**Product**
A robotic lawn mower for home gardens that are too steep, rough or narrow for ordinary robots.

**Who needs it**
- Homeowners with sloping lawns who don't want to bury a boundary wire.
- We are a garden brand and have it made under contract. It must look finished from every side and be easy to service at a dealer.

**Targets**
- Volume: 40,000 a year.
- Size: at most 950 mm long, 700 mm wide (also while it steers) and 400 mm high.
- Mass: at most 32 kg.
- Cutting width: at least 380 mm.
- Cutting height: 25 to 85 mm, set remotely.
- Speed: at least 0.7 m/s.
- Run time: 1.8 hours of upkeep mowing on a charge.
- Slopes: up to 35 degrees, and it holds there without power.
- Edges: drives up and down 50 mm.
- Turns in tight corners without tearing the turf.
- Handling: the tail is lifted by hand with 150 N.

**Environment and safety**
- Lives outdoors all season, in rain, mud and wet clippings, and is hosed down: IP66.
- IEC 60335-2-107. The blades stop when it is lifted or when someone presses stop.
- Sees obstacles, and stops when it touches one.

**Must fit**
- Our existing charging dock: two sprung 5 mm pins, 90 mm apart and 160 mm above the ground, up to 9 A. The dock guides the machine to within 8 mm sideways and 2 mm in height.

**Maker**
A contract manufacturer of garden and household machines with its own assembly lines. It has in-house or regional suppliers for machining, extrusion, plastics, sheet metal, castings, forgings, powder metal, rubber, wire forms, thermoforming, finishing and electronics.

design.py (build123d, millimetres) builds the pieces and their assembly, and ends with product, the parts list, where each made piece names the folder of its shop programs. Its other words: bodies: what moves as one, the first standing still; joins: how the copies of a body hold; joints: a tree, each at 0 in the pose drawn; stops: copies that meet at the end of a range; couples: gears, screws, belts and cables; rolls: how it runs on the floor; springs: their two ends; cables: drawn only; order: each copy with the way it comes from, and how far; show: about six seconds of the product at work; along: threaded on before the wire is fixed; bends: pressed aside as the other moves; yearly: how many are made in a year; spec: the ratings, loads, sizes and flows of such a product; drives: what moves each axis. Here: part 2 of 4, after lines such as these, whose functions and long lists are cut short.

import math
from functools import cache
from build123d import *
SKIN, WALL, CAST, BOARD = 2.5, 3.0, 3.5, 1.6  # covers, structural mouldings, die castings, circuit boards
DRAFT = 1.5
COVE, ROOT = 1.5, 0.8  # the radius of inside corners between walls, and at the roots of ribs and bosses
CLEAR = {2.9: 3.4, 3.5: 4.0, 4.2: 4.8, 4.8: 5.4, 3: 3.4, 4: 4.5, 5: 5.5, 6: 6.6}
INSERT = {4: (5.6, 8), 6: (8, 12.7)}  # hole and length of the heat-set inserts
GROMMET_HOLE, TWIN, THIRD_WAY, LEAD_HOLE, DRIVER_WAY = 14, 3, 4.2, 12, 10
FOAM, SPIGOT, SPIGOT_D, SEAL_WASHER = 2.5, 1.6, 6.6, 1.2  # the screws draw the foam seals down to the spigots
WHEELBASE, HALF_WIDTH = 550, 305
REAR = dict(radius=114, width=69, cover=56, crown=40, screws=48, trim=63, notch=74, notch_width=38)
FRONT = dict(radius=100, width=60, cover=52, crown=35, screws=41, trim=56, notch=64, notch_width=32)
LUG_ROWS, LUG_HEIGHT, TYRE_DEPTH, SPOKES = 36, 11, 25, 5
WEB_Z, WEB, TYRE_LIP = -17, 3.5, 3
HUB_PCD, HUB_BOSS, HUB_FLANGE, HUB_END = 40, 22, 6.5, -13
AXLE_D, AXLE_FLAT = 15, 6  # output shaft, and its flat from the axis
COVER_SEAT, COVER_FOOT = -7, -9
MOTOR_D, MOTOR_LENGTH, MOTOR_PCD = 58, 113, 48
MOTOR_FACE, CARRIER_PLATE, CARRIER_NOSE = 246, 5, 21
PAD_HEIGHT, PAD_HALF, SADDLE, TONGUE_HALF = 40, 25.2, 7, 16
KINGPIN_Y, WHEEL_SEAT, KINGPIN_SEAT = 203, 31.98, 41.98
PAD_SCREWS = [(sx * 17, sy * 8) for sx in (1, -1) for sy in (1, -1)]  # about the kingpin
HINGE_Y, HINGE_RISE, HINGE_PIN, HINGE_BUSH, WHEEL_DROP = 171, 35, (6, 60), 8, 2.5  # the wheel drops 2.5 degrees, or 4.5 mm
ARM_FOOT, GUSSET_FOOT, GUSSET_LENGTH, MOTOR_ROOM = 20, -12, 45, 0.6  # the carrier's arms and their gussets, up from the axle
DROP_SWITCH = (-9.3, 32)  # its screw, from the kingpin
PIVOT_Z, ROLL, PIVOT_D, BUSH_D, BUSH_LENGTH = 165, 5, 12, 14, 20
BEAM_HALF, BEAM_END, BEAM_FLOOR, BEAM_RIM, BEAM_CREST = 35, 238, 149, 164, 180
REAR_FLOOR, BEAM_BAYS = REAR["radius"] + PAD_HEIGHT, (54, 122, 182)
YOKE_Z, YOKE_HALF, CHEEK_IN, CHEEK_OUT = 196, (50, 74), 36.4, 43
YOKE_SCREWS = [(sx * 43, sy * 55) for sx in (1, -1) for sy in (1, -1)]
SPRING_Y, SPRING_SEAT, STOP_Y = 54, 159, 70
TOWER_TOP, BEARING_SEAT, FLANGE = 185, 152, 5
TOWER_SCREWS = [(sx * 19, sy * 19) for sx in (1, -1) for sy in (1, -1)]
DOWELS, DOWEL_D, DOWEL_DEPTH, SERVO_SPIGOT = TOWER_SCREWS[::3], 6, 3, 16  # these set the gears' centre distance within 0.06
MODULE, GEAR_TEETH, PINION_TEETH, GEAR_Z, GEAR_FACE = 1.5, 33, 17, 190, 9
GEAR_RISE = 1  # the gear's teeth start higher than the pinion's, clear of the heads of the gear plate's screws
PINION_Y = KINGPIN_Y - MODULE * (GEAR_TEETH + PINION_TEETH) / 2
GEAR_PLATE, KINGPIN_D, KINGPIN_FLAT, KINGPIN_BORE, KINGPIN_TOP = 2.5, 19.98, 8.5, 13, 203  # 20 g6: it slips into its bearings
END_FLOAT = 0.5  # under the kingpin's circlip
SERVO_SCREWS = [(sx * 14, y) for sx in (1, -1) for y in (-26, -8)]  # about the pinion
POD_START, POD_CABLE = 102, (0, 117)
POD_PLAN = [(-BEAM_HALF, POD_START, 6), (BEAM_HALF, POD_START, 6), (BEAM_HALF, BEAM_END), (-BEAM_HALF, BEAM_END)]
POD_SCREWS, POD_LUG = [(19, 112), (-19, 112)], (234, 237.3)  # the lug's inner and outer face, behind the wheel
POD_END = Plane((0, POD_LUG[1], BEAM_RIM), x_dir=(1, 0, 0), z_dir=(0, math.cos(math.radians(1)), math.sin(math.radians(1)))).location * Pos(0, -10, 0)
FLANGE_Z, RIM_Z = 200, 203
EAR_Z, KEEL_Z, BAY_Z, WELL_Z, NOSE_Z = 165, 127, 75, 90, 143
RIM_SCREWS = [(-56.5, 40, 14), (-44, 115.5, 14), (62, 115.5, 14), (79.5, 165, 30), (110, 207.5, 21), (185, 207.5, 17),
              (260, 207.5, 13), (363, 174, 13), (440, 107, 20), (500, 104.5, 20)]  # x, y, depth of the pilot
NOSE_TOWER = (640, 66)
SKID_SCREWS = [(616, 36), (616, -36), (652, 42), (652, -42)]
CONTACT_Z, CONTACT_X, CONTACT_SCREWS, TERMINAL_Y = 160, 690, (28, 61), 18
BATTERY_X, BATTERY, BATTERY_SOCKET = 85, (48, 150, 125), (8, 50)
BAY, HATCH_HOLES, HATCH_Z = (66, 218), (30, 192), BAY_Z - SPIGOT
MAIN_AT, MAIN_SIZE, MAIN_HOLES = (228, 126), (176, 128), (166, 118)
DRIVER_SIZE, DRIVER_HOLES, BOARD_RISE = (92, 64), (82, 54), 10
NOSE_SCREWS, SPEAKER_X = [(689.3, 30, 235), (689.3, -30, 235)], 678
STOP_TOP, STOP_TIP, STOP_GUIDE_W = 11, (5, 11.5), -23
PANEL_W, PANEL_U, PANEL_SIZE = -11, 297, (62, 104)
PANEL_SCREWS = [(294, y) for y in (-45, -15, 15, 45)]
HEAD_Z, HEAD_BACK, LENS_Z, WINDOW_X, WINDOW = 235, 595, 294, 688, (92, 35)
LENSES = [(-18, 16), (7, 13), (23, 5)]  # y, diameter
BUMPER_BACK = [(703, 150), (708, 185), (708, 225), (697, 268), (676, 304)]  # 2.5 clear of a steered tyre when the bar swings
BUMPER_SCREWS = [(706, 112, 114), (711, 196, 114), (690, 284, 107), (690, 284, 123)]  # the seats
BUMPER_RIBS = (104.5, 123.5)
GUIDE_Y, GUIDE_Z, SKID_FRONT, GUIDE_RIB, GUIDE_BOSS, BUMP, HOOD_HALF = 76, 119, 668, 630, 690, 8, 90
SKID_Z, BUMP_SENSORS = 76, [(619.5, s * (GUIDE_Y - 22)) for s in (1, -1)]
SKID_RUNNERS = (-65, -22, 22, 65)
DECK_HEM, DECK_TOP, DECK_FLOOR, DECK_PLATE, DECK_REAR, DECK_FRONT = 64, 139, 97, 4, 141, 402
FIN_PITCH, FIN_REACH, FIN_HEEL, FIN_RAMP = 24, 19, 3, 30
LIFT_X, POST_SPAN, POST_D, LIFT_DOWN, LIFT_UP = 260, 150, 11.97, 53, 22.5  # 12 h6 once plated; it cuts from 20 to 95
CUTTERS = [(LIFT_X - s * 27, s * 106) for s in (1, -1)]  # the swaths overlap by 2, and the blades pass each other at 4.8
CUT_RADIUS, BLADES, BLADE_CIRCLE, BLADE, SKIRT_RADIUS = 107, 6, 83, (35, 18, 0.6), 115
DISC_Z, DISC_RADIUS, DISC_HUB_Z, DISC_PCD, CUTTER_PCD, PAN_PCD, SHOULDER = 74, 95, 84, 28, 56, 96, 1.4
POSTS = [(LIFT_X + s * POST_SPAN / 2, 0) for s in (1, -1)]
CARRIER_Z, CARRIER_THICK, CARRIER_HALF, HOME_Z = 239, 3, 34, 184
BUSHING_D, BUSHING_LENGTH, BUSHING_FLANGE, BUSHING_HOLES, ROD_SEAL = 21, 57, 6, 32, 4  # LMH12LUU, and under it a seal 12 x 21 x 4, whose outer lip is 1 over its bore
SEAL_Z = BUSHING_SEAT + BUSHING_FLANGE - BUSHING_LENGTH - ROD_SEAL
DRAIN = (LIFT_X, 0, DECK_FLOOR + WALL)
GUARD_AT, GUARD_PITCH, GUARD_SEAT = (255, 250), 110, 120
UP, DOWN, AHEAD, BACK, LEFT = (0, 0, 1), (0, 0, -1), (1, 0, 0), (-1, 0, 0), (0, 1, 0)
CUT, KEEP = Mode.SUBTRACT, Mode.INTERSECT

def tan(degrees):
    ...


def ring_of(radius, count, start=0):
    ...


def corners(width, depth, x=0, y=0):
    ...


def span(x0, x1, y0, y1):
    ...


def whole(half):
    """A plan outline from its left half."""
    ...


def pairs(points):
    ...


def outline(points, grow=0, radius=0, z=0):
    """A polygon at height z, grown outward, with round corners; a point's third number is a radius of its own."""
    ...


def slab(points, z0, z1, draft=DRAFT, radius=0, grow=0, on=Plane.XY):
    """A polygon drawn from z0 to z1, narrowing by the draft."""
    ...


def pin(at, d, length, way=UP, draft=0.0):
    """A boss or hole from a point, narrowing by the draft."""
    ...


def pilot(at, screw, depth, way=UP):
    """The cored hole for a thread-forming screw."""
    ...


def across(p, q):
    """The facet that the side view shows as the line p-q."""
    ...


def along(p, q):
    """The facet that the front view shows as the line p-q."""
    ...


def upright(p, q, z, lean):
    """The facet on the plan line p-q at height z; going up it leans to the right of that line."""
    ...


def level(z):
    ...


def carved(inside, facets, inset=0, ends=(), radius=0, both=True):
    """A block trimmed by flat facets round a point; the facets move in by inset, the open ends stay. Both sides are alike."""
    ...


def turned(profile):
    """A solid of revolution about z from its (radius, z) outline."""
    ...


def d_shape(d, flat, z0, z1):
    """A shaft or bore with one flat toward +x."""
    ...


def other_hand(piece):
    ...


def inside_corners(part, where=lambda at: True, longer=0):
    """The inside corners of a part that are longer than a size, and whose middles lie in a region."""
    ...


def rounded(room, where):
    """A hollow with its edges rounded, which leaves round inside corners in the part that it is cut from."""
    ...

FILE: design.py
def nose_body(inset):
    hull = [across((689, 317), (708, 226)), across((708, 226), (706, 200)), across((706, 200), (697, NOSE_Z)),
            across((680, 317), (690, 316.7)), across((672, NOSE_Z), (697, NOSE_Z + 0.7)),
            ((679, 60, 317), (679, 87.3, 222), (709, 86.5, 222)), ((679, 87.3, 222), (709, 86.5, 222), (679, 79, NOSE_Z))]
    with BuildPart() as body:
        add(carved((690, 0, 230), hull, inset, [across((660, 0), (660, 1))], SKIN + COVE if inset else 3))
        add(slab(corners(*WINDOW, 0, LENS_Z), WINDOW_X - inset, 712, -4, 4, 0.3 + inset, Plane.YZ), mode=CUT)
        add(slab([(-60, 130), (60, 130), (70, 176), (-70, 176)], CONTACT_X - inset, 712, -3, 3, 2 + inset, Plane.YZ), mode=CUT)
    return body.part


def make_nose_panel():
    shield = [(-71, 230), (71, 230), (45, 268), (-45, 268)]
    with BuildPart() as room:
        add(nose_body(SKIN))
        add(slab(corners(WINDOW[0], 2 * WINDOW[1], 0, LENS_Z + WINDOW[1] / 2), WINDOW_X - SKIN, 712, -4, 4, 0.3 + SKIN, Plane.YZ), mode=CUT)
    with BuildPart() as nose:
        add(nose_body(0))
        add(slab(shield, 695, 712, 3, 2, on=Plane.YZ) & carved((690, 0, 230), [across((690, 317), (709, 226))]))
        seam = slab(shield, 712, 695, 1, 3, 2, Plane.YZ) - slab(shield, 695, 712, 3, 2, on=Plane.YZ)
        add(seam - carved((690, 0, 230), [across((688.4, 317), (707.4, 226))]), mode=CUT)
        add(room.part, mode=CUT)
        fillet(inside_corners(nose.part, lambda at: at.Z < 190), SKIN / 2)
        add(slab([(677, 320), (682, 239), (691, 236), (691, 199), (671, NOSE_Z - 3), (650, NOSE_Z - 3), (650, 320)], -100, 100, 0, on=Plane.XZ), mode=CUT)
        fillet(inside_corners(nose.part, lambda at: at.Z > 272 and abs(at.X - WINDOW_X) > 0.1), SKIN / 2)  # round the back of the window's recess
        fillet(inside_corners(nose.part, lambda at: at.Z > 272 and abs(at.X - WINDOW_X) < 0.01), ROOT)  # and its floor
        add([pin((WINDOW_X - 11, s * 38, LENS_Z), 6.2, 9.5, AHEAD, -1) for s in (1, -1)])
        add([pin(p, 10, 16, AHEAD, -1) for p in NOSE_SCREWS])
        add(slab([(-66, 231.5), (66, 231.5), (55, 238.5), (-55, 238.5)], 702, 712, -1, on=Plane.YZ), mode=CUT)  # the speaker's slot, which also hides two screws
        add([pin((x + SKIN, y, z), 5.7, 14, AHEAD, -0.6) for x, y, z in NOSE_SCREWS], mode=CUT)
        add([pin(p, CLEAR[2.9], SKIN, AHEAD) for p in NOSE_SCREWS], mode=CUT)
        add([pin((WINDOW_X, y, LENS_Z), d, SKIN, BACK) for y, d in LENSES], mode=CUT)
        add([pilot((WINDOW_X - 11, s * 38, LENS_Z), 2.9, 9, AHEAD) for s in (1, -1)], mode=CUT)
        add([pin((CONTACT_X, s * y, CONTACT_Z), CLEAR[3.5], SKIN, BACK) for y in CONTACT_SCREWS for s in (1, -1)], mode=CUT)
        add([pin((CONTACT_X, s * TERMINAL_Y, CONTACT_Z), 8, SKIN, BACK) for s in (1, -1)], mode=CUT)
        add(slab(corners(24, 19, 0, CONTACT_Z + 1), CONTACT_X, CONTACT_X - 0.8, 10, 2, on=Plane.YZ), mode=CUT)  # the panel between the contacts
    return nose.part


def make_charging_contact():
    pitch = CONTACT_SCREWS[1] - CONTACT_SCREWS[0]
    with BuildPart() as contact:
        with BuildSketch():
            RectangleRounded(pitch + 10, 10, 3)
            with Locations((pitch / 2, 0), (-pitch / 2, 0)):
                Circle(CLEAR[3.5] / 2, mode=CUT)
        extrude(amount=1)
    return contact.part


# ======== Bumper
def bumper_body(inset):
    middle = [across((735, 120), (734, 96)), across((735, 120), (714, 142)), across((714, 142), (700, 143)),
              across((734, 96), (724, 88)), across((724, 88), (700, 87.4))]
    tip = [((735, 190, 120), (734, 190, 96), (712, 300, 118)), ((735, 190, 120), (714, 190, 142), (712, 300, 118)),
           ((724, 190, 88), (700, 190, 87.4), (700, 300, 94)), ((714, 215, 142), (700, 215, 143), (690, 300, 139)),
           ((676, 304, 100), (676, 304, 135), (700, 303, 118)), ((700, 303, 100), (700, 303, 130), (713, 294, 118))]
    tooth = [across((735.5, 110), (734.5, 82)), across((734.5, 82), (700, 81)), across((735.5, 110), (700, 111)),
             upright((736, 63), (700, 62), 90, 0), ((734, 78, 82), (700, 79, 81), (734, 126, 96)), upright((736, 126), (700, 127), 90, 0)]
    inner = WALL + COVE if inset else 0
    with BuildPart() as body:
        add(carved((710, 0, 115), middle + tip, inset, [across((660, 0), (660, 1))], inner or 3))
        jaw = carved((715, 80, 95), tooth, inset, [across((660, 0), (660, 1))], inner, both=False)
        add([jaw, jaw.mirror(Plane.XZ)])
    return body.part


def behind_bumper(shift=0):
    (x0, y0), (x1, y1) = BUMPER_BACK[-2:]
    line = [(x1 + (x1 - x0) * 26 / (y1 - y0), y1 + 26), *BUMPER_BACK[-2::-1]]
    return slab(whole([(600, y1 + 26), *((x + shift, y) for x, y in line)]), 60, 170, 0)


def make_bumper():
    seats = [(x + WALL, y, z) for x, y, z in pairs(BUMPER_SCREWS)]
    hump = [across((723, 130), (713, 147.5)), across((713, 147.5), (700, 148.2)), ((713, 168, 142), (713, 192, 147.5), (700, 168, 142.9)),
            ((713, 208, 147.5), (709, 240, 141), (700, 240, 141.8)), ((723, 190, 130), (713, 190, 147.5), (712.5, 240, 130)), level(131)]
    with BuildPart() as room:
        add(bumper_body(WALL))
        add([pin(p, 8.5, 30, AHEAD, -0.75) for p in seats], mode=CUT)
    with BuildPart() as bumper:
        add(bumper_body(0))
        crest = carved((710, 200, 138), hump, 0, [across((690, 0), (690, 1))], both=False)
        add([crest, crest.mirror(Plane.XZ)])
        add(room.part, mode=CUT)
        add(behind_bumper(), mode=CUT)
        add([pilot(p, 4.2, 25, AHEAD) & bumper_body(WALL) for p in seats], mode=CUT)
    return bumper.part


def make_bumper_back():
    seats, face = pairs(BUMPER_SCREWS), BUMPER_BACK[0][0]
    with BuildPart() as back:
        add(behind_bumper(WALL) - behind_bumper())
        # Two ribs bear on the shell's front, and make a box beam of the pair
        add([slab(span(-272, 272, z - 1.4, z + 1.4), 690, 740, 0.6, on=Plane.YZ) - behind_bumper(1) for z in BUMPER_RIBS])
        add(bumper_body(WALL + 0.3), mode=KEEP)
        add(carved((710, 0, 115), [across((700, 85.2), (735, 86))]), mode=KEEP)  # the tongues end 1 over the teeth's floors, clear of the gate's vestige
        # The hood hides the springs and is the rear stop
        add(slab(span(-HOOD_HALF, HOOD_HALF, 102, 136), face + 1, SKID_FRONT + BUMP, 0.75, 5, on=Plane.YZ)
            - slab(span(-HOOD_HALF, HOOD_HALF, 102, 136), SKID_FRONT + BUMP, face + 1, 0.75, 5, -WALL, Plane.YZ))
        add([pin((face + 1, s * GUIDE_Y, GUIDE_Z), 16, face + 1 - GUIDE_BOSS, BACK, 1) for s in (1, -1)])
        fillet(inside_corners(back.part, lambda at: at.Z > 100 and at.X < 730), ROOT)
        add([pin((x + WALL, y, z), 13.5, 14, BACK, -1) - behind_bumper() for x, y, z in seats])
        add([pin((GUIDE_BOSS, s * GUIDE_Y, GUIDE_Z), INSERT[6][0], INSERT[6][1] + 0.8, AHEAD) for s in (1, -1)], mode=CUT)
        add([pin(p, 9, 16, BACK, -1) for p in seats], mode=CUT)
        add([pin(p, CLEAR[4.2], WALL, AHEAD) for p in seats], mode=CUT)
    return back.part


def skid_blank():
    hull = [level(SKID_Z), across((500, WELL_Z), (560, SKID_Z)), across((622, SKID_Z), (SKID_FRONT - 0.5, 103)),
            across((SKID_FRONT - 0.5, 103), (SKID_FRONT, 140)), along((90, SKID_Z), (97, 140))]
    ends = [level(NOSE_Z - 2), across((500, WELL_Z), (501, 140))]
    with BuildPart() as room:
        add(carved((600, 0, 120), hull, WALL, [level(150), across((490, 0), (490, 1))], 8))
        add(slab(span(GUIDE_RIB - 0.4, GUIDE_RIB + 3.2, -100, 100), SKID_Z, 131, 0.6), mode=CUT)
        add([slab(span(GUIDE_RIB + 1, SKID_FRONT, y - 1.6, y + 1.6), SKID_Z, 130, 0.6) for _, y in pairs([(0, GUIDE_Y - 20), (0, 12)])], mode=CUT)
        add([pin((x, y, SKID_Z), 7.5, GUIDE_Z - 4 - SKID_Z, UP, 0.75) for x, y in BUMP_SENSORS], mode=CUT)
    with BuildPart() as skid:
        add(carved((600, 0, 120), hull, 0, ends, 8))
        runner = slab([(566, SKID_Z + 1), (582, SKID_Z - 4), (622, SKID_Z - 4), (630, SKID_Z + 6), (622, SKID_Z + 1)], -80, 80, 0, on=Plane.XZ)
        add([slab(span(560, 640, y - 2.5, y + 2.5), SKID_Z + 7, SKID_Z - 5, 3) & runner for y in SKID_RUNNERS])
        add(room.part, mode=CUT)
        add(slab([(490, 131), (596, 131), (604, 150), (490, 150)], -100, 100, 0, on=Plane.XZ), mode=CUT)
        add([pin((x, y, NOSE_Z), 16, NOSE_Z - SKID_Z, DOWN, -1) & carved((600, 0, 120), hull, 1) for x, y in SKID_SCREWS])
        add([pin((x, y, NOSE_Z - WALL), 10, 70, DOWN, -1) for x, y in SKID_SCREWS], mode=CUT)
        add([pin((x, y, NOSE_Z), CLEAR[4.2], WALL, DOWN) for x, y in SKID_SCREWS], mode=CUT)
        add([pilot((x, y, GUIDE_Z - 4), 2.9, 14, DOWN) for x, y in BUMP_SENSORS], mode=CUT)
        add([pin((x, y, SKID_Z), 3.8, GUIDE_Z - 20 - SKID_Z, UP, 0.75) for x, y in BUMP_SENSORS], mode=CUT)
        add([pin((x, y, SKID_Z), DRIVER_WAY, 30, UP, 1) for x, y in pairs([NOSE_TOWER])], mode=CUT)  # for the screwdriver that opens the lid
        fillet(inside_corners(skid.part), ROOT)
    return skid.part


def guide_holes(end=SKID_FRONT + 2):
    """Round in the rib and slotted in the front wall, so that the bumper can swing when it is hit at one end."""
    with BuildPart() as holes:
        add([pin((GUIDE_RIB - 2, s * GUIDE_Y, GUIDE_Z), 8.5, end - GUIDE_RIB, AHEAD) for s in (1, -1)])
        with BuildSketch(Plane.YZ.offset(SKID_FRONT - 6)):
            with Locations((GUIDE_Y, GUIDE_Z), (-GUIDE_Y, GUIDE_Z)):
                SlotOverall(13, 8.6)
        extrude(amount=end - SKID_FRONT + 6)
    return holes.solids()


def make_skid():
    with BuildPart() as skid:
        add(skid_blank())
        add(guide_holes(), mode=CUT)
    return skid.part


# ======== Wheels: z is the axle, pointing outward, and 0 is the outer face
def rim_keys(size, grow=0):
    seat = size["radius"] - TYRE_DEPTH
    return [slab(corners(5, 5, seat - 0.3), -size["width"], WEB_Z, 0.75, 0, grow).rotate(Axis.Z, 36 * k) for k in range(2 * SPOKES)]


def tread_grooves(size, beyond=2):
    """Two rings that part the lugs."""
    return [tube(2 * (size["radius"] + beyond), 2 * (size["radius"] - 7), 5, -size["width"] * at - 2.5) for at in (0.27, 0.73)]


def tyre(size):
    radius, width = size["radius"], size["width"]
    tread, seat, face = radius - LUG_HEIGHT, radius - TYRE_DEPTH, WEB_Z + WEB
    section = [(tread - 1, -5.5), (radius, -1.8), (radius, 1.8), (tread - 1, 5.5)]
    crown = slab([(tread - 2, 0), (tread + 1, 0), (radius + 1, -2.5), (radius + 1, 2.5 - width), (tread + 1, -width), (tread - 2, -width)], -8, 8, 0, on=Plane.XZ)
    rows = [(slab(section, -a * width, -b * width, 0) & crown) - groove for (a, b), groove in zip(((0, 0.68), (0.32, 1)), tread_grooves(size))]
    with BuildPart() as body:
        # The lip lies on the rim's face, under the trim ring
        add(turned([(seat - 0.3, -width), (tread, -width), (tread, 0), (seat - 0.8, 0), (seat - 0.8, face + TYRE_LIP), (seat - 5, face + TYRE_LIP),
                    (seat - 5, face), (seat - 0.9, face)]))
        add([rows[k % 2].rotate(Axis.Z, 360 * k / LUG_ROWS) for k in range(LUG_ROWS)])
        add(rim_keys(size), mode=CUT)
    return body.part


def trim_screws(size):
    return ring_of(size["radius"] - TYRE_DEPTH - 11, SPOKES, 270)


def rim(size):
    seat, width, face = size["radius"] - TYRE_DEPTH, size["width"], WEB_Z + WEB
    with BuildPart() as body:
        add(turned([(HUB_BOSS / 2 + 0.1, WEB_Z), (seat - 4.2, WEB_Z), (seat - 3.2, -width), (seat, -width), (seat - 0.6, face), (HUB_BOSS / 2 + 0.1, face)]))
        add(rim_keys(size))
        add([slab(span(31, seat - 2, -1.2, 1.2), WEB_Z + 0.5, WEB_Z - 18, 0.75).rotate(Axis.Z, 108 + 36 * k) for k in range(2 * SPOKES)])
        for way, length in ((UP, COVER_FOOT - WEB_Z - 1), (DOWN, 7)):
            add([pin((x, y, WEB_Z + 1), 8, length, way, 1) for x, y in ring_of(size["screws"], SPOKES, 90)])
        fillet(inside_corners(body.part, lambda at: math.hypot(at.X, at.Y) < seat - 2 and at.Z < WEB_Z + 0.1), ROOT)
        add([pilot((x, y, COVER_FOOT), 3.5, 12, DOWN) for x, y in ring_of(size["screws"], SPOKES, 90)], mode=CUT)
        add([pin((x, y, WEB_Z), CLEAR[5], WEB) for x, y in ring_of(HUB_PCD / 2, SPOKES, 90)], mode=CUT)
        add([pin((x, y, WEB_Z), CLEAR[2.9], WEB) for x, y in trim_screws(size)], mode=CUT)
    return body.part


def trim_ring(size):
    outer, inner, foot = size["radius"] - TYRE_DEPTH - 1.4, size["trim"], WEB_Z + WEB  # 0.6 inside the tyre, which leaves room for the gate's vestige
    notch = slab(corners(60, size["notch_width"], 50), foot - 1, 1, -2) & pin((0, 0, foot - 1), 2 * size["notch"] - 1, 16, UP, -2)
    room = turned([(inner, foot), (inner, -8.6), (outer - 9.4, -3), (outer - 2.6, -3), (outer - 2.3, foot)])
    room = room.fillet(COVE, room.edges().filter_by(GeomType.CIRCLE).group_by(Axis.Z)[-1].sort_by(SortBy.RADIUS)[-1:])
    with BuildPart() as body:
        add(turned([(outer, foot), (outer - 0.3, -0.5), (outer - 9, -0.5), (inner, -6), (inner, foot)]))
        add(room.cut(*(pin((x, y, foot), 6, 12, UP, -1) for x, y in trim_screws(size))), mode=CUT)
        add([notch.rotate(Axis.Z, 90 + 72 * k) for k in range(SPOKES)], mode=CUT)
        add(tube(2 * outer + 2, 2 * outer - 8, TYRE_LIP - 0.4, foot), mode=CUT)
        add([pilot((x, y, foot), 2.9, 9.5) for x, y in trim_screws(size)], mode=CUT)
    return body.part


def hub_cover(size):
    edge, crown, screws = size["cover"], size["crown"], ring_of(size["screws"], SPOKES, 90)
    outside = turned([(0, -1.6), (18, -1.6), (18.6, -1), (crown, -1), (edge - 0.3, -5), (edge, -12), (0, -12)])
    with BuildPart() as body:
        add(outside)
        add(turned([(0, -3.8), (crown - 0.3, -3.8), (edge - 2.4, -7), (edge - 2.2, -12), (0, -12)]), mode=CUT)
        add([pin((x, y, COVER_FOOT), 12.6, 8, UP, -2) & outside for x, y in screws])
        add([pin((x, y, COVER_SEAT), 8.6, 8, UP, -2) for x, y in screws], mode=CUT)
        add([pin((x, y, COVER_FOOT), CLEAR[3.5], 3) for x, y in screws], mode=CUT)
    return body.part


def make_rear_tyre():
    return tyre(REAR)


def make_front_tyre():
    return tyre(FRONT)


def make_rear_rim():
    return rim(REAR)


def make_front_rim():
    return rim(FRONT)


def make_rear_trim_ring():
    return trim_ring(REAR)


def make_front_trim_ring():
    return trim_ring(FRONT)


def make_rear_hub_cover():
    return hub_cover(REAR)


def make_front_hub_cover():
    return hub_cover(FRONT)


HUB_FOOT = MOTOR_FACE + CARRIER_PLATE + 9 - HALF_WIDTH  # on the inner ring of the 6002 bearing


def wheel_hub_blank():
    flange, boss = WEB_Z - HUB_FLANGE, HUB_BOSS / 2
    with BuildPart() as hub:
        add(turned([(0, HUB_FOOT), (boss - 0.8, HUB_FOOT), (boss, HUB_FOOT + 0.8), (boss, flange), (27, flange), (27, WEB_Z), (boss, WEB_Z),
                    (boss, HUB_END - 0.6), (boss - 0.6, HUB_END), (0, HUB_END)]))
        add(d_shape(AXLE_D + 0.06, AXLE_FLAT + 0.03, HUB_FOOT, HUB_END), mode=CUT)
    return hub.part


def make_wheel_hub():
    with BuildPart() as hub:
        add(wheel_hub_blank())
        add([pin((x, y, WEB_Z), 5, HUB_FLANGE, DOWN) for x, y in ring_of(HUB_PCD / 2, SPOKES, 90)], mode=CUT)
    return hub.part


def carrier_casting():
    """z is the axle, 0 the motor's face and +y up. Two arms reach back to the hinge; the window's sill and lintel stop the wheel's drop."""
    sill, reach = PAD_HEIGHT - SADDLE, MOTOR_FACE - HINGE_Y
    lintel = HINGE_RISE + (PAD_HEIGHT - HINGE_RISE) / math.cos(math.radians(WHEEL_DROP)) + reach * tan(WHEEL_DROP)
    # The arms carry the wheel's torque to the hinge; each deepens into a gusset that runs down the plate beside the motor
    flank = [(GUSSET_FOOT, 0), (GUSSET_FOOT + 0.1, -1.5), (ARM_FOOT, -GUSSET_LENGTH), (ARM_FOOT + 0.8, -reach - 9), (50, -reach - 9), (50, 0)]
    with BuildPart() as carrier:
        add([slab(span(s * (PAD_HALF + 0.4), s * 32.5, GUSSET_FOOT - 3, 43), 0, -reach - 8, 0.6, 2) for s in (1, -1)])
        add(slab(flank, -40, 40, 0, on=Plane.YZ), mode=KEEP)
        add(pin((0, 0, 0), MOTOR_D + 2 * MOTOR_ROOM, reach, DOWN, -1), mode=CUT)
        add(slab([(-24, -32), (24, -32), (34, -12), (34, 44.5), (21, 49), (-21, 49), (-34, 44.5), (-34, -12)], 0, CARRIER_PLATE, DRAFT, 3))
        add(pin((0, 0, CARRIER_PLATE), 40, CARRIER_NOSE - CARRIER_PLATE, UP, DRAFT))
        add(slab(span(-TONGUE_HALF - 0.3, TONGUE_HALF + 0.3, sill, lintel), 0, CARRIER_PLATE, -WHEEL_DROP), mode=CUT)
        add(pin((0, 0, CARRIER_NOSE), 31.4, CARRIER_NOSE - CARRIER_PLATE - 0.4, DOWN, 2), mode=CUT)
        add(pin((0, 0, 0), 25, 6, UP, 3), mode=CUT)
    return carrier.part


def make_motor_carrier():
    with BuildPart() as carrier:
        add(carrier_casting())
        add(pin((0, 0, CARRIER_PLATE), WHEEL_SEAT, 20), mode=CUT)  # seat of the 6002 bearing and the seal
        add(pin((0, 0, CARRIER_NOSE), 33, 0.5, DOWN, 45), mode=CUT)
        add([pin((x, y, 0), CLEAR[4], CARRIER_PLATE) for x, y in ring_of(MOTOR_PCD / 2, 4, 45)], mode=CUT)
        add(pin((-40, HINGE_RISE, HINGE_Y - MOTOR_FACE), HINGE_BUSH, 80, AHEAD), mode=CUT)
    return carrier.part


SADDLE_HINGE = (HINGE_Y - KINGPIN_Y, HINGE_RISE - PAD_HEIGHT)


def saddle_casting():
    """0 is the middle of the pad, +y outboard. The slot takes the motor's lead and the switch that sees the motor while the wheel bears."""
    heel, toe = SADDLE_HINGE[0] - 6, MOTOR_FACE - KINGPIN_Y - 0.8
    half = [(PAD_HALF, heel), (PAD_HALF, toe), (TONGUE_HALF, toe), (TONGUE_HALF, toe + CARRIER_PLATE + 3)]
    with BuildPart() as saddle:
        add(slab(half + [(-x, y) for x, y in reversed(half)], 0, -SADDLE, 2, 1))
        add(slab(corners(2 * PAD_HALF - 2, 10.5, 0, SADDLE_HINGE[0]), -SADDLE, 2 * SADDLE_HINGE[1], 10, 1))
        add([pin((0, 0, -SADDLE), KINGPIN_BORE, SADDLE, UP, -3), slab(span(-5.5, 5.5, 0, DROP_SWITCH[1] + 5.5), -SADDLE, 0, -3, 0.5)], mode=CUT)
    return saddle.part


def hinge_cores(reach=0):
    return [pin((0, *SADDLE_HINGE), 4, PAD_HALF + reach, way, -1.5) for way in (AHEAD, BACK)]


def make_saddle():
    with BuildPart() as saddle:
        add(saddle_casting())
        add([pin((*p, 0), 5, SADDLE, DOWN) for p in PAD_SCREWS] + [pin((*DROP_SWITCH, 0), 3, SADDLE, DOWN)], mode=CUT)
        add(pin((-30, *SADDLE_HINGE), HINGE_PIN[0] - 0.01, 60, AHEAD), mode=CUT)
    return saddle.part


# ======== Axles: x is 0 on the axle
def beam_casting(floor, rim_z, bays):
    """The channel that both beams share, with its pivot boss, spring seats and crossed ribs."""
    plan = span(-BEAM_HALF, BEAM_HALF, -BEAM_END, BEAM_END)
    hood = [(-11.5, floor + 1), (-10.5, PIVOT_Z + 4.5), (-4.5, PIVOT_Z + 10.5), (4.5, PIVOT_Z + 10.5), (10.5, PIVOT_Z + 4.5), (11.5, floor + 1)]
    with BuildPart() as beam:
        add(slab(plan, BEAM_CREST, floor, 1, 24))
        add(slab(plan, BEAM_CREST, floor + CAST, 2, 24, 0.6 - CAST), mode=CUT)
        add([slab([(s * 88, BEAM_CREST + 1), (s * 101, rim_z), (s * 250, rim_z), (s * 250, BEAM_CREST + 1)], -40, 40, 0, on=Plane.YZ) for s in (1, -1)], mode=CUT)
        add(slab(hood, 1.5 - BEAM_HALF, BEAM_HALF - 1.5, 0, on=Plane.YZ))
        # The ribs cross from knee to knee, and a stub joins each knee squarely to the wall
        knee, top, stations = BEAM_HALF - 9, floor + BEAM_RIM - BEAM_FLOOR, sorted(s * y for y in bays for s in (1, -1))
        add([slab(corners(9, 3.6, s * (knee + 2.5), y), floor + 1, top, DRAFT) for y in stations for s in (1, -1)])
        add([slab(corners(math.hypot(2 * knee, b - a), 3.4), floor + 1, top, DRAFT)
             .moved(Pos(0, (a + b) / 2) * Rot(0, 0, s * math.degrees(math.atan2(b - a, 2 * knee)))) for a, b in zip(stations, stations[1:]) for s in (1, -1)])
        for y in (SPRING_Y, -SPRING_Y):
            add([pin((0, y, floor + 1), 25, SPRING_SEAT - floor - 1, UP, 3), pin((0, y, SPRING_SEAT), 15.4, 5, UP, 5)])
            add(pin((0, y, floor), 10.4, SPRING_SEAT + 5 - floor, UP, 5), mode=CUT)
        drains = [(x, (a + b) / 2) for a, b in zip((0, *bays), bays) for x in (24, -24)] + [(0, SPRING_Y + 16), *((0, y - 10) for y in bays[1:])]
        add([pin((x, y, floor), 4, CAST, UP, -3) for x, y in pairs(drains)], mode=CUT)
    return beam.part


def pivot_cores(reach=0):
    return [pin((0, 0, PIVOT_Z), 11.4, BEAM_HALF + reach, way, -1.6) for way in (AHEAD, BACK)]


def rear_beam_casting():
    with BuildPart() as beam:
        add(beam_casting(REAR_FLOOR, BEAM_CREST - 4, BEAM_BAYS))
        # Its lower corners are stepped to clear the carriers' arms
        steps = [span(sx * (PAD_HALF - 0.4), sx * 50, sy * (HINGE_Y - 11), sy * 260) for sx in (1, -1) for sy in (1, -1)]
        inside = slab(span(-BEAM_HALF, BEAM_HALF, -BEAM_END, BEAM_END), BEAM_CREST, REAR_FLOOR, 1, 24, -1)
        add([slab(step, REAR_FLOOR + 1, REAR_FLOOR + 8, 2, 0, 2.8) & inside for step in steps])
        add([slab(step, REAR_FLOOR, REAR_FLOOR + 4.5, 2) for step in steps], mode=CUT)
        add([pin((x, s * (KINGPIN_Y + y), REAR_FLOOR), CLEAR[5], CAST, UP, -3) for x, y in PAD_SCREWS for s in (1, -1)], mode=CUT)
        add([pin((0, s * KINGPIN_Y, REAR_FLOOR), KINGPIN_BORE, CAST, UP, -3) for s in (1, -1)], mode=CUT)
    return beam.part


def make_rear_beam():
    with BuildPart() as beam:
        add(rear_beam_casting())
        add(pin((-40, 0, PIVOT_Z), BUSH_D, 80, AHEAD), mode=CUT)
    return beam.part


def front_beam_casting():
    with BuildPart() as beam:
        add(beam_casting(BEAM_FLOOR, BEAM_RIM, (BEAM_BAYS[0], POD_START + 2)))
        add(slab(corners(2 * BEAM_HALF - 10, 16), BEAM_FLOOR, BEAM_FLOOR + 4.5, 15, 3), mode=CUT)
        for s in (1, -1):
            add(pin((0, s * KINGPIN_Y, BEAM_FLOOR + 1), 50, TOWER_TOP - BEAM_FLOOR - 1, UP, 1))
            add([pin((x, s * KINGPIN_Y + y, BEAM_FLOOR + 1), 11, TOWER_TOP - BEAM_FLOOR - 1, UP, 1) for x, y in TOWER_SCREWS])
            add([pin((x, s * KINGPIN_Y + y, z), d, depth, way, 1.5) for x, y in TOWER_SCREWS
                 for z, d, depth, way in ((TOWER_TOP, 3.1, 12, DOWN), (BEAM_FLOOR, 5, 17.5, UP))], mode=CUT)
            add(pin((0, s * KINGPIN_Y, TOWER_TOP), 41.5, TOWER_TOP - BEARING_SEAT - 0.4, DOWN, 1.2), mode=CUT)
            add(pin((0, s * KINGPIN_Y, BEAM_FLOOR), 36.4, 4, UP, 3), mode=CUT)
            add([slab(corners(3.6, 110, x, s * 118), BEAM_FLOOR + 1, BEAM_FLOOR - 5, 3) for x in (10.5, -10.5)])  # under the shallow part
            # A cross wall closes the gears' room; its leads come in through a grommet in the floor
            add(slab(span(2 - BEAM_HALF, BEAM_HALF - 2, s * (POD_START - 1), s * (POD_START + 5)), BEAM_FLOOR + 1, BEAM_RIM, 2))
            add(pin((POD_CABLE[0], s * POD_CABLE[1], BEAM_FLOOR), GROMMET_HOLE, CAST, UP, -3), mode=CUT)
            add([pin((x, s * y, BEAM_FLOOR + 1), 13, BEAM_RIM - BEAM_FLOOR - 1, UP, 2) for x, y in POD_SCREWS])
            add([slab(span(x - 6, x + 6, s * (POD_START + 3), s * (y - 2)), BEAM_FLOOR + 1, BEAM_RIM, 2) for x, y in POD_SCREWS])
            add([slab(corners(3.6, 7, x, s * POD_START), BEAM_FLOOR + 1, BEAM_RIM, DRAFT) for x, _ in POD_SCREWS])  # blunts the ribs' corners
            add([slab(span(-half, half, s * (KINGPIN_Y + 23), s * y), z0, z0 + 14, 1)  # the rib for the cover's end screw
                 for half, y, z0 in ((3.6, BEAM_END - 1, BEAM_RIM - 14), (3.2, POD_LUG[0] - 0.05, BEAM_RIM))])
            add([pin((x, s * y, BEAM_RIM - CAST), 7.4, BEAM_RIM - BEAM_FLOOR, DOWN, -2) for x, y in POD_SCREWS], mode=CUT)
            add([pin((x, s * y, BEAM_RIM - CAST), CLEAR[3.5], CAST, UP, -3) for x, y in POD_SCREWS], mode=CUT)
    return beam.part


TAP_DRILL_DEPTH, TAP_DEPTH, POD_THREAD = 15, 11, 6


def pod_threads():
    """Where the covers' end screws enter the beam; z points out."""
    return [Plane(Rot(0, 0, turn) * POD_END * Pos(0, 0, POD_LUG[0] - POD_LUG[1])) for turn in (0, 180)]

def make_front_beam():
    with BuildPart() as beam:
        add(front_beam_casting())
        add(pin((-40, 0, PIVOT_Z), BUSH_D, 80, AHEAD), mode=CUT)
        for y0 in (KINGPIN_Y, -KINGPIN_Y):
            add(pin((0, y0, BEARING_SEAT), KINGPIN_SEAT, 40), mode=CUT)  # seat of two 6004 bearings
            add(pin((0, y0, TOWER_TOP), 43, 0.5, DOWN, 45), mode=CUT)
            add([pin((x, y0 + y, TOWER_TOP), 4, TAP_DEPTH, DOWN) for x, y in TOWER_SCREWS], mode=CUT)
            add([pin((x, y0 + y, TOWER_TOP), 3.3, TAP_DRILL_DEPTH, DOWN) for x, y in TOWER_SCREWS], mode=CUT)
            add([pin((x, y0 + y, TOWER_TOP), DOWEL_D, DOWEL_DEPTH, DOWN) for x, y in DOWELS], mode=CUT)
        add([face * pin((0, 0, 0), d, depth, DOWN) for face in pod_threads() for d, depth in ((3, POD_THREAD), (2.5, POD_THREAD + 1.5))], mode=CUT)
    return beam.part


def yoke_casting():
    stop = PIVOT_Z + (BEAM_CREST - PIVOT_Z) / math.cos(math.radians(ROLL)) + (STOP_Y + 2) * tan(ROLL)
    cheek = [(-22, YOKE_Z + 1), (-12, PIVOT_Z - 6), (-6, PIVOT_Z - 12), (6, PIVOT_Z - 12), (12, PIVOT_Z - 6), (22, YOKE_Z + 1)]
    with BuildPart() as yoke:
        add(slab(corners(2 * YOKE_HALF[0], 2 * YOKE_HALF[1] + 2), FLANGE_Z, YOKE_Z, 3, 6))
        for s in (1, -1):
            add(slab(corners(CHEEK_OUT - CHEEK_IN + 1.2, 60, s * (CHEEK_OUT + CHEEK_IN) / 2), YOKE_Z + 1, PIVOT_Z - 13, 1)
                & slab(cheek, -50, 50, 0, on=Plane.YZ))
            add([slab(corners(9, 4.6, s * (BEAM_HALF - 2), y), YOKE_Z + 1, stop, DRAFT) for y in (STOP_Y, -STOP_Y)])
            add(pin((0, s * SPRING_Y, YOKE_Z + 1), 15.4, 6, DOWN, 5))
            add(pin((0, s * SPRING_Y, FLANGE_Z), 10, 9, DOWN, 5), mode=CUT)
        add([pin((x, y, YOKE_Z), CLEAR[4.8], 4, UP, -3) for x, y in YOKE_SCREWS], mode=CUT)
    return yoke.part


def make_yoke():
    with BuildPart() as yoke:
        add(yoke_casting())
        add(pin((-50, 0, PIVOT_Z), PIVOT_D, 100, AHEAD), mode=CUT)
    return yoke.part


PIN_GROOVE, PIN_END = CHEEK_OUT + 0.4, CHEEK_OUT + 4.5


def make_pivot_pin():
    r, groove = PIVOT_D / 2 - 0.02, 4.5  # grooves for DIN 6799 size 9
    half = [(r, PIN_GROOVE), (groove, PIN_GROOVE), (groove, PIN_GROOVE + 1.15), (r, PIN_GROOVE + 1.15), (r, PIN_END - 0.8), (r - 0.8, PIN_END), (0, PIN_END)]
    with BuildPart() as shaft:
        add(turned([(x, -z) for x, z in reversed(half)] + half))
    return shaft.part


KINGPIN_FOOT = FRONT["radius"] + PAD_HEIGHT
GEAR_TOP = GEAR_Z + GEAR_FACE
CLIP_Z = GEAR_TOP + END_FLOAT


def kingpin_profile():
    r, flange = KINGPIN_D / 2, KINGPIN_FOOT + FLANGE
    return [(25, KINGPIN_FOOT), (25, flange), (13, flange), (13, BEARING_SEAT), (r, BEARING_SEAT), (r, KINGPIN_TOP - 0.7), (r - 0.7, KINGPIN_TOP)]


def make_kingpin():
    with BuildPart() as kingpin:
        add(turned([(KINGPIN_BORE / 2, KINGPIN_FOOT), *kingpin_profile(), (KINGPIN_BORE / 2, KINGPIN_TOP)]))
        add(turned(span(9.5, 12, CLIP_Z, CLIP_Z + 1.3)), mode=CUT)  # groove for DIN 471 size 20
        add(slab(span(KINGPIN_FLAT, 12, -10, 10), TOWER_TOP, KINGPIN_TOP, 0), mode=CUT)
        with Locations(*[(x, y, KINGPIN_FOOT + FLANGE) for x, y in PAD_SCREWS]):
            Hole(CLEAR[5] / 2, FLANGE)
    return kingpin.part


SPACER = (41, 36, TOWER_TOP - BEARING_SEAT - 24)  # outside, bore, length


def make_bearing_spacer():
    return tube(*SPACER)


def gear_outline(teeth, start):
    """Involute teeth of 20 degrees, thinned for 0.16 of backlash in the pair."""
    pitch = MODULE * teeth / 2
    base, tip, root = pitch * math.cos(math.radians(20)), pitch + MODULE, pitch - 1.25 * MODULE
    involute = lambda r: math.tan(math.acos(base / r)) - math.acos(base / r)
    half = lambda r: (math.pi * MODULE / 2 - 0.08) / (2 * pitch) + involute(pitch) - involute(max(r, base))
    radii = [root] + [base + (tip - base) * f for f in (0.1, 0.35, 0.65, 1)]
    at = lambda r, angle: (r * math.cos(angle), r * math.sin(angle))
    edges = []
    for k in range(teeth):
        a, step = math.radians(start) + 2 * math.pi * k / teeth, 2 * math.pi / teeth
        edges += [Edge.make_spline([at(r, a - half(r)) for r in radii]),
                  Edge.make_three_point_arc(at(tip, a - half(tip)), at(tip, a), at(tip, a + half(tip))),
                  Edge.make_spline([at(r, a + half(r)) for r in reversed(radii)]),
                  Edge.make_three_point_arc(at(root, a + half(root)), at(root - 0.2, a + step / 2), at(root, a + step - half(root)))]
    return Face(Wire(edges))


def make_steering_gear():
    with BuildPart() as gear:
        with BuildSketch(Plane.XY.offset(GEAR_Z + GEAR_RISE)):
            add(gear_outline(GEAR_TEETH, -90))
        extrude(amount=GEAR_FACE - GEAR_RISE)
        add(pin((0, 0, TOWER_TOP), 26, GEAR_Z + GEAR_RISE - TOWER_TOP))
        add(d_shape(KINGPIN_D + 0.07, KINGPIN_FLAT + 0.04, TOWER_TOP, GEAR_TOP), mode=CUT)
    return gear.part


def make_steering_pinion():
    with BuildPart() as pinion:
        with BuildSketch(Plane.XY.offset(GEAR_Z)):
            add(gear_outline(PINION_TEETH, 90 + 180 / PINION_TEETH))
        extrude(amount=GEAR_FACE)
        add(d_shape(8.06, 3.03, GEAR_Z, GEAR_TOP), mode=CUT)
    return pinion.part


def plate_holes():
    """The gear plate's holes about the kingpin: x, y, diameter. The first three are reamed."""
    pinion = PINION_Y - KINGPIN_Y
    return ([(0, pinion, SERVO_SPIGOT), *((x, y, DOWEL_D) for x, y in DOWELS), (0, 0, 36)]
            + [(*p, CLEAR[4]) for p in TOWER_SCREWS if p not in DOWELS] + [(x, pinion + y, CLEAR[3]) for x, y in SERVO_SCREWS])


GEAR_PLATE_PLAN, GEAR_PLATE_CORNER = [(25.5, 25.5), (-25.5, 25.5), (-25.5, -26), (-20, -32), (-20, -70), (20, -70), (20, -32), (25.5, -26)], 7


def make_gear_plate():
    with BuildPart() as plate:
        with BuildSketch():
            add(Face(outline(GEAR_PLATE_PLAN, 0, GEAR_PLATE_CORNER)))
            for x, y, d in plate_holes():
                with Locations((x, y)):
                    Circle(d / 2, mode=CUT)
        extrude(amount=GEAR_PLATE)
    return plate.part


def steering_body(inset):
    roof = [level(225), along((121, 205), (141, 225)), ((-21, 234, 224), (29, 234, 203), (29, 150, 225))]
    base = lambda top: slab(POD_PLAN, BEAM_RIM, top - inset, 8, 24, -inset - 0.5)
    with BuildPart() as body:
        add(slab(span(-30.3, 30.3, 120, 234.5), BEAM_RIM, 230, 1, 13, -inset) & carved((0, 180, 180), roof, inset, both=False) & slab(POD_PLAN, BEAM_RIM, 230, 1, 24, -inset - 3))
        add([base(179), base(184) & carved((0, 180, 170), [along((150, 179), (156, 184))], inset, both=False)])
    return body.part


@cache
def steering_cover_blank():
    with BuildPart() as room:
        add(steering_body(SKIN))
        add(slab(span(-5, 5, KINGPIN_Y, POD_LUG[0]), BEAM_RIM, 179, 1))
        add([pin((x, y, BEAM_RIM), 7.2, 65, UP, -0.5) for x, y in POD_SCREWS], mode=CUT)
        add(slab(span(-5, 5, POD_LUG[0], BEAM_END), BEAM_RIM, 179, -1), mode=CUT)
    with BuildPart() as cover:
        add([steering_body(0), slab(span(-7.5, 7.5, KINGPIN_Y, POD_LUG[1]), BEAM_RIM, 181.5, 1)])
        add(room.part, mode=CUT)
        split(bisect_by=Plane.XY.offset(BEAM_RIM + SPIGOT))
        fillet(inside_corners(cover.part, lambda at: at.Z > 200, 30) + inside_corners(cover.part, lambda at: abs(at.Z + SKIN - 179) < 0.1), ROOT)
        add([pin((x, y, BEAM_RIM), SPIGOT_D, SPIGOT) for x, y in POD_SCREWS])
        add([pilot((x, y, BEAM_RIM), 3.5, 12.5) for x, y in POD_SCREWS], mode=CUT)
    return cover.part


def make_left_steering_cover():
    with BuildPart() as cover:
        add(steering_cover_blank())
        add(POD_END * pin((0, 0, 1), CLEAR[3], 5, DOWN), mode=CUT)
    return cover.part


def make_steering_gasket():
    with BuildPart() as gasket:
        with BuildSketch():
            add(Face(outline(POD_PLAN, 0, 24)))
            add(Face(outline(POD_PLAN, -4, 24)), mode=CUT)
            with Locations(*POD_SCREWS):
                Circle(7)
                Circle(SPIGOT_D / 2 - 0.1, mode=CUT)
        extrude(amount=FOAM)
    return gasket.part


def make_right_steering_cover():
    return other_hand(make_left_steering_cover())


# ======== Cutting deck
DECK_CORNERS = (((DECK_REAR, 175), (170, 245)), ((DECK_FRONT, 128), (354, 245)))  # where its rear and front walls turn in


def deck_body(inset):
    hem, floor = [level(DECK_HEM)], DECK_FLOOR + WALL - inset
    middle = [level(DECK_TOP), across((DECK_REAR, DECK_HEM), (DECK_REAR + 2, DECK_TOP)), upright(*DECK_CORNERS[0], DECK_HEM, DRAFT),
              across((DECK_FRONT, DECK_HEM), (DECK_FRONT - 1, 112)), across((DECK_FRONT - 1, 112), (372, DECK_TOP)), upright(*DECK_CORNERS[1], DECK_HEM, -DRAFT),
              ((400.5, 128, 112), (352.5, 245, 112), (371, 120, DECK_TOP)), along((250, DECK_HEM), (248, DECK_TOP))]
    sides = [level(DECK_TOP), across((157, DECK_HEM), (159, DECK_TOP)), across((353, DECK_HEM), (351, 110)), across((351, 110), (335, DECK_TOP)),
             along((287, DECK_HEM), (286, 110)), along((286, 110), (272, DECK_TOP))]
    with BuildPart() as body:
        add([carved((270, 0, 100), facets, inset, hem, 8) for facets in (middle, sides)])
        add(pin((*CUTTERS[0], DECK_HEM), 2 * (SKIRT_RADIUS - inset), floor - DECK_HEM, UP, DRAFT))  # round the rear disc
        add(slab(span(100, 430, -48, 48), floor, DECK_TOP + 2, -6, 0, inset), mode=CUT)
        for x, y in CUTTERS:  # a well for the motor and the loop of its lead
            add(slab(corners(76, abs(y), x, y / 2), floor, DECK_TOP + 2, -3, 0, inset), mode=CUT)
            add(pin((x, y, floor), 100 + 2 * inset, DECK_TOP - DECK_FLOOR + 6, UP, -3), mode=CUT)
    return body.part


def deck_fins():
    """The comb: fins on the closed front and rear walls, whose undersides are ramps that lift the deck over what it meets."""
    def fin(reach):
        profile = [(-1.8, DECK_HEM), (FIN_HEEL, DECK_HEM), (reach, DECK_HEM + (reach - FIN_HEEL) * tan(FIN_RAMP)), (reach - 0.5, DECK_FLOOR - 3), (-1.8, DECK_FLOOR + 2)]
        return slab(span(-5, reach + 5, -1.9, 1.9), DECK_HEM, DECK_FLOOR + 5, 1) & slab(profile, -5, 5, 0, on=Plane.XZ)

    fins = []
    for y in ((k - 9.5) * FIN_PITCH for k in range(20)):
        rear, front = (x0 + (x1 - x0) * max(abs(y) - y0, 0) / (y1 - y0) for (x0, y0), (x1, y1) in DECK_CORNERS)
        rear = min(rear, CUTTERS[0][0] - math.sqrt(max(SKIRT_RADIUS ** 2 - (y - CUTTERS[0][1]) ** 2, 0)))
        room = rear - BATTERY_X - BAY[0] / 2 - 1 if abs(y) < BAY[1] / 2 + 4 else FIN_REACH  # the battery bay stands behind it
        fins.append(fin(FIN_REACH).moved(Pos(front, y)))
        if room > 6 and abs(y) < 210:
            fins.append(fin(min(room, FIN_REACH)).moved(Pos(rear, y) * Rot(0, 0, 180)))
    return fins


def pan_screws():
    return [(x0 + x, y0 + y) for x0, y0 in CUTTERS for x, y in ring_of(PAN_PCD / 2, 4)]


def guard_screws():
    return pairs([(GUARD_AT[0] + s * GUARD_PITCH / 2, GUARD_AT[1]) for s in (1, -1)])


def deck_blank():
    floor = DECK_FLOOR + WALL
    with BuildPart() as deck:
        add(deck_body(0))
        add(deck_fins())
        fillet(inside_corners(deck.part, lambda at: abs(at.Z - (DECK_HEM + floor - 1) / 2) < 0.4 or at.X < DECK_REAR - 6), ROOT)  # the fins' roots
        add(rounded(deck_body(WALL), lambda at: at.Z > DECK_FLOOR - 1 and abs(at.Y) < 170), mode=CUT)
        add([slab(corners(2.4, 84, x, s * 208), DECK_TOP - 0.5, DECK_TOP + 1.2, 15) for x in (*range(174, 204, 5), *range(300, 330, 5)) for s in (1, -1)])
        add([pin((x, y, floor), BUSHING_D + 7, SEAL_Z - LIFT_UP - floor, UP, 3) for x, y in POSTS])  # collars that stop it under the tub
        add([pin((x, y, GUARD_SEAT), 8.5, DECK_TOP - 1 - GUARD_SEAT, UP, -1) for x, y in guard_screws()])
        add([pin((x, y, floor - 1), 9.8, 14, UP, 1) for x, y in pan_screws()])
        fillet([edge for edge in inside_corners(deck.part, lambda at: at.Z < floor + 14) if edge.bounding_box().min.Z > floor - 0.1], ROOT)
        add([pin((x, y, DECK_FLOOR), BUSHING_D, 10, UP, -1) for x, y in POSTS], mode=CUT)
        add([pilot((x, y, GUARD_SEAT), 4.2, 16) for x, y in guard_screws()] + [pilot((x, y, DECK_FLOOR), 4.2, 13.5) for x, y in pan_screws()], mode=CUT)
        add([pin((x, y, DECK_TOP + 2), DRIVER_WAY, 17, DOWN, 1) for x, y, _ in pairs(RIM_SCREWS[5:8])], mode=CUT)  # for the screwdriver that opens the lid
        add([pin((x, y, DECK_FLOOR), 72, WALL) for x, y in CUTTERS], mode=CUT)
    return deck.part


def make_deck():
    with BuildPart() as deck:
        add(deck_blank())
        add(pin(DRAIN, LEAD_HOLE, WALL, DOWN), mode=CUT)
    return deck.part


PLATE_HALF = [(97, -20), (97, 14), (31, 130), (-3, 164), (-51, 164), (-85, 130)]
PLATE_PLAN, PLATE_CORNER = PLATE_HALF + [(-x, -y) for x, y in PLATE_HALF], 12
PLATE_HOLES = [(x - LIFT_X, y, d) for x, y, d in (
    (*DRAIN[:2], LEAD_HOLE), *((*p, CLEAR[6]) for p in POSTS), *((*p, CLEAR[4.2]) for p in pan_screws()), *((*p, 26.1) for p in CUTTERS),
    *((x0 + x, y0 + y, CLEAR[4]) for x0, y0 in CUTTERS for x, y in ring_of(CUTTER_PCD / 2, 4, 45)))]


def make_deck_plate():
    """Both cutter motors and both guide posts are screwed to this plate, and the pan lies on it"""
    with BuildPart() as plate:
        with BuildSketch():
            add(Face(outline(PLATE_PLAN, 0, PLATE_CORNER)))
            for x, y, d in PLATE_HOLES:
                with Locations((x, y)):
                    Circle(d / 2, mode=CUT)
        extrude(amount=DECK_PLATE)
    return plate.part


def make_side_guard():
    foot = DECK_HEM + 1
    with BuildPart() as guard:
        add(slab(corners(180, 56), foot, foot + WALL, 3, 8))
        add([slab(corners(80, 8, 0, y), foot, foot + WALL, -3, 3) for y in (-15, 0, 15)], mode=CUT)
        for x in (GUARD_PITCH / 2, -GUARD_PITCH / 2):
            add(pin((x, 0, GUARD_SEAT), 16, GUARD_SEAT - foot - 1, DOWN, -2))
            add(pin((x, 0, GUARD_SEAT - WALL), 10.4, GUARD_SEAT - foot, DOWN, -2), mode=CUT)
            add(pin((x, 0, GUARD_SEAT), CLEAR[4.2], WALL, DOWN), mode=CUT)
    return guard.part


POST_TOP, POST_THREAD, POST_HOLE = CARRIER_Z + CARRIER_THICK, 13, 17


def make_guide_post():
    r, length = POST_D / 2, POST_TOP - DECK_FLOOR
    end = [(0, POST_HOLE + 1.5), (2.5, POST_HOLE), (2.5, POST_THREAD), (3, POST_THREAD), (3, 0), (r - 0.6, 0), (r, 0.6)]
    with BuildPart() as post:
        add(turned(end + [(x, length - z) for x, z in reversed(end)]))
    return post.part


CARRIER_PLAN = whole([(-POST_SPAN / 2 - 13, 12), (-14, CARRIER_HALF), (14, CARRIER_HALF), (POST_SPAN / 2 + 13, 12)])
NUT_SCREWS, CARRIER_CORNER = [(12, 0), (-12, 0)], 6
CARRIER_HOLES = [(0, 0, 10.5), *((x, y, CLEAR[3]) for x, y in NUT_SCREWS), *((x - LIFT_X, y, 12.8) for x, y in POSTS)]


def make_lift_carrier():
    with BuildPart() as carrier:
        with BuildSketch():
            add(Face(outline(CARRIER_PLAN, 0, CARRIER_CORNER)))
            for x, y, d in CARRIER_HOLES:
                with Locations((x, y)):
                    Circle(d / 2, mode=CUT)
        extrude(amount=CARRIER_THICK)
    return carrier.part


def disc_hub_blank():
    z = DISC_HUB_Z
    with BuildPart() as hub:
        add(turned([(0, z - WALL), (7.5, z - WALL), (8, z - WALL + 0.5), (8, z), (19, z), (19, z + 6), (8, z + 6), (8, z + 9), (0, z + 9)]))
        add(d_shape(8.06, 3.03, z - WALL, z + 9), mode=CUT)
    return hub.part


def make_disc_hub():
    with BuildPart() as hub:
        add(disc_hub_blank())
        add([pin((x, y, DISC_HUB_Z), 4, 6) for x, y in ring_of(DISC_PCD / 2, 3)], mode=CUT)
    return hub.part


def make_cutting_disc():
    z, hub, r = DISC_Z, DISC_HUB_Z, DISC_RADIUS
    with BuildPart() as disc:
        add(turned([(8.1, hub - WALL), (26, hub - WALL), (52, z), (r - 0.3, z), (r, z + 7), (r - 2.4, z + 7), (r - 2.8, z + WALL),
                    (52.5, z + WALL), (26.5, hub), (8.1, hub)]))
        add([pin((x, y, z + 1), 11.6, 10, UP, 1) for x, y in ring_of(BLADE_CIRCLE, BLADES)])
        add([slab(span(48, BLADE_CIRCLE - 4, -1.1, 1.1), z + 2, z + 7, 2).rotate(Axis.Z, 60 * k) for k in range(BLADES)])
        fillet(inside_corners(disc.part), ROOT)
        add([pin((x, y, z), INSERT[4][0], INSERT[4][1] + 1) for x, y in ring_of(BLADE_CIRCLE, BLADES)], mode=CUT)
        add([pin((x, y, hub), CLEAR[4], WALL, DOWN) for x, y in ring_of(DISC_PCD / 2, 3)], mode=CUT)
    return disc.part


BLADE_TIP, BLADE_BEVEL, BLADE_HOLE, BLADE_CORNER = CUT_RADIUS - BLADE_CIRCLE, 20, 6.2, 4


def make_blade():
    length, width, thick = BLADE
    with BuildPart() as blade:
        with BuildSketch(Plane.YZ.offset(BLADE_TIP)):
            Trapezoid(width, thick, BLADE_BEVEL, align=(Align.CENTER, Align.MIN))
        extrude(amount=-length)
        add(slab(span(BLADE_TIP - length, BLADE_TIP, -width / 2, width / 2), 0, thick, 0, BLADE_CORNER), mode=KEEP)
        Hole(BLADE_HOLE / 2)
    return blade.part


RELIEF = (3.1, 1)  # the groove in which the thread runs out


def blade_screw_profile(shank):
    return [(0, -6.5), (shank / 2 - 0.4, -6.5), (shank / 2, -6), (shank / 2, 0), (3, 0), (3, SHOULDER), (5.2, SHOULDER), (5.2, SHOULDER + 1.6),
            (4.2, SHOULDER + 2.8), (0, SHOULDER + 2.8)]


def make_blade_screw():
    with BuildPart() as screw:
        add(turned(blade_screw_profile(4)))
        add(turned(span(RELIEF[0] / 2, 2.5, -RELIEF[1], 0)), mode=CUT)
        with BuildSketch(Plane.XY.offset(SHOULDER + 2.8)):
            RegularPolygon(1.5, 6, major_radius=False)
        extrude(amount=-2, mode=CUT)
    return screw.part


# ======== Springs: outside diameter, wire, fitted and free length, active coils
AXLE_SPRING = (22, 3, YOKE_Z - SPRING_SEAT, 46, 5)
BUMPER_SPRING = (11.5, 1.2, GUIDE_BOSS - SKID_FRONT - 1.4, 26, 6)
BUTTON_SPRING = (6.4, 0.6, STOP_TOP - SKIN - PANEL_W, 24, 9)


def tube(outside, bore, length, z=0):
    with BuildPart() as body:
        with BuildSketch(Plane.XY.offset(z)):
            Circle(outside / 2)
            Circle(bore / 2, mode=CUT)
        extrude(amount=length)
    return body.part


def coil(outside, wire, fitted, *_):
    return tube(outside, outside - 2 * wire, fitted)


def make_axle_spring():
    return coil(*AXLE_SPRING)


def make_bumper_spring():
    return coil(*BUMPER_SPRING)


def make_button_spring():
    return coil(*BUTTON_SPRING)


# ======== Circuit boards
MAIN_PLUGS = {"battery": (-70, 14), "charger": (-80, 44), **{f"drive {k + 1}": (-62 + 29 * k, -55) for k in range(4)}, "lift": (54, -58), "home": (70, -58),
              "left bump": (82, -42), "right bump": (82, -30), "left front drop": (82, -18), "right front drop": (82, -6),
              "left rear drop": (82, 30), "right rear drop": (82, 42), "head": (66, 58), "panel": (42, 58), "rain": (25, 58), "stop A": (15, 57.5), "stop B": (5, 58)}
DRIVER_PLUGS = {"power": (0, 24.5), "a": (-19, -24.5), "b": (19, -24.5)}
PANEL_PLUGS = {"main": (-20, 30), "display": (-24, 0)}
PANEL_HOLES = [(u - PANEL_U, y, 3.2) for u, y in PANEL_SCREWS]


def board(size, holes):
    with BuildPart() as pcb:
        with BuildSketch():
            RectangleRounded(*size, 2)
            for x, y, d in holes:
                with Locations((x, y)):
                    Circle(d / 2, mode=CUT)
        extrude(amount=BOARD)
    return pcb.part


def make_main_board():
    return board(MAIN_SIZE, [(x, y, 3.2) for x, y in corners(*MAIN_HOLES)])


def make_driver_board():
    return board(DRIVER_SIZE, [(x, y, 3.2) for x, y in corners(*DRIVER_HOLES)])


def make_panel_board():
    return board(PANEL_SIZE, PANEL_HOLES)


# ======== Standard parts
def tapping_screw(d, length):
    head, high = 0.95 * d, 0.83 * d
    with BuildPart() as screw:
        add(turned([(0, -length), (0.1 * d, -length), (d / 2, 0.8 * d - length), (d / 2, 0), (head, 0), (head, 0.48 * d), (0.62 * d, high), (0, high)]))
        with Locations((0, 0, high)):
            Box(0.9 * d, 0.2 * d, 0.8 * d, mode=CUT)
            Box(0.2 * d, 0.9 * d, 0.8 * d, mode=CUT)
    return screw.part


def socket_screw(d, length, head, high, key, dome=0.3):
    with BuildPart() as screw:
        add(turned([(0, -length), (0.38 * d, -length), (d / 2, 0.12 * d - length), (d / 2, 0), (head / 2, 0), (head / 2, high - dome),
                    (head / 2 - dome, high), (0, high)]))
        with BuildSketch(Plane.XY.offset(high)):
            RegularPolygon(key / 2, 6, major_radius=False)
        extrude(amount=-0.55 * high, mode=CUT)
    return screw.part


def button_screw(d, length):
    head, high, key = {3: (5.7, 1.65, 2), 4: (7.6, 2.2, 2.5), 5: (9.5, 2.75, 3), 6: (10.5, 3.3, 4)}[d]
    return socket_screw(d, length, head, high, key, 0.7 * high)


def make_guide_screw():
    """ISO 7379, shoulder 8 x 60, M6; z = 0 under the head."""
    length = GUIDE_BOSS - GUIDE_RIB
    with BuildPart() as screw:
        add(socket_screw(7.97, length + 1, 13, 5.5, 4))
        split(bisect_by=Plane.XY.offset(-length))
        add(pin((0, 0, -length), 6, 11, DOWN))
    return screw.part


def outer_ring(inner, outside, width):
    return turned([(inner / 2 + 0.05, 0.3), (outside / 2 - 3, 0.3), (outside / 2 - 3, 0), (outside / 2, 0), (outside / 2, width), (outside / 2 - 3, width),
                   (outside / 2 - 3, width - 0.3), (inner / 2 + 0.05, width - 0.3)])


def clip(groove, outside, thick, mouth):
    with BuildPart() as ring:
        add(tube(outside, groove, thick))
        add(slab(span(-mouth / 2, mouth / 2, 0, outside), 0, thick, 0), mode=CUT)
    return ring.part


def plain_bush(bore, outside, flange, length):
    """z = 0 under the flange."""
    return turned([(bore / 2 + 0.03, 1), (flange / 2, 1), (flange / 2, 0), (outside / 2 + 0.04, 0), (outside / 2 + 0.04, 1.5 - length),
                   (outside / 2 - 0.4, 1 - length), (bore / 2 + 0.03, 1 - length)])


def make_circlip():
    """DIN 471, size 20."""
    with BuildPart() as ring:
        with BuildSketch():
            with Locations((-0.5, 0)):
                Circle(11.6)
            with Locations(*pairs([(11.4, 3)])):
                Circle(2.2)
                Circle(1, mode=CUT)
            Circle(9.5, mode=CUT)
            with Locations((12, 0)):
                Rectangle(8, 2, mode=CUT)
        extrude(amount=1.2)
    return ring.part


def insert(d):
    return tube(INSERT[d][0] + 0.04, d, INSERT[d][1], -INSERT[d][1])


def make_ball_bushing():
    """z = 0 under the flange."""
    with BuildPart() as bushing:
        add(pin((0, 0, 0), 42, BUSHING_FLANGE) & slab(corners(27, 50), 0, BUSHING_FLANGE, 0))
        add(pin((0, 0, 0), BUSHING_D - 0.02, BUSHING_LENGTH - BUSHING_FLANGE, DOWN))
        with Locations((0, 0, BUSHING_FLANGE)):
            Hole(6.02)
            with Locations(*pairs([(0, BUSHING_HOLES / 2)])):
                CounterBoreHole(2.25, 3.75, 4.1, BUSHING_FLANGE)
    return bushing.part
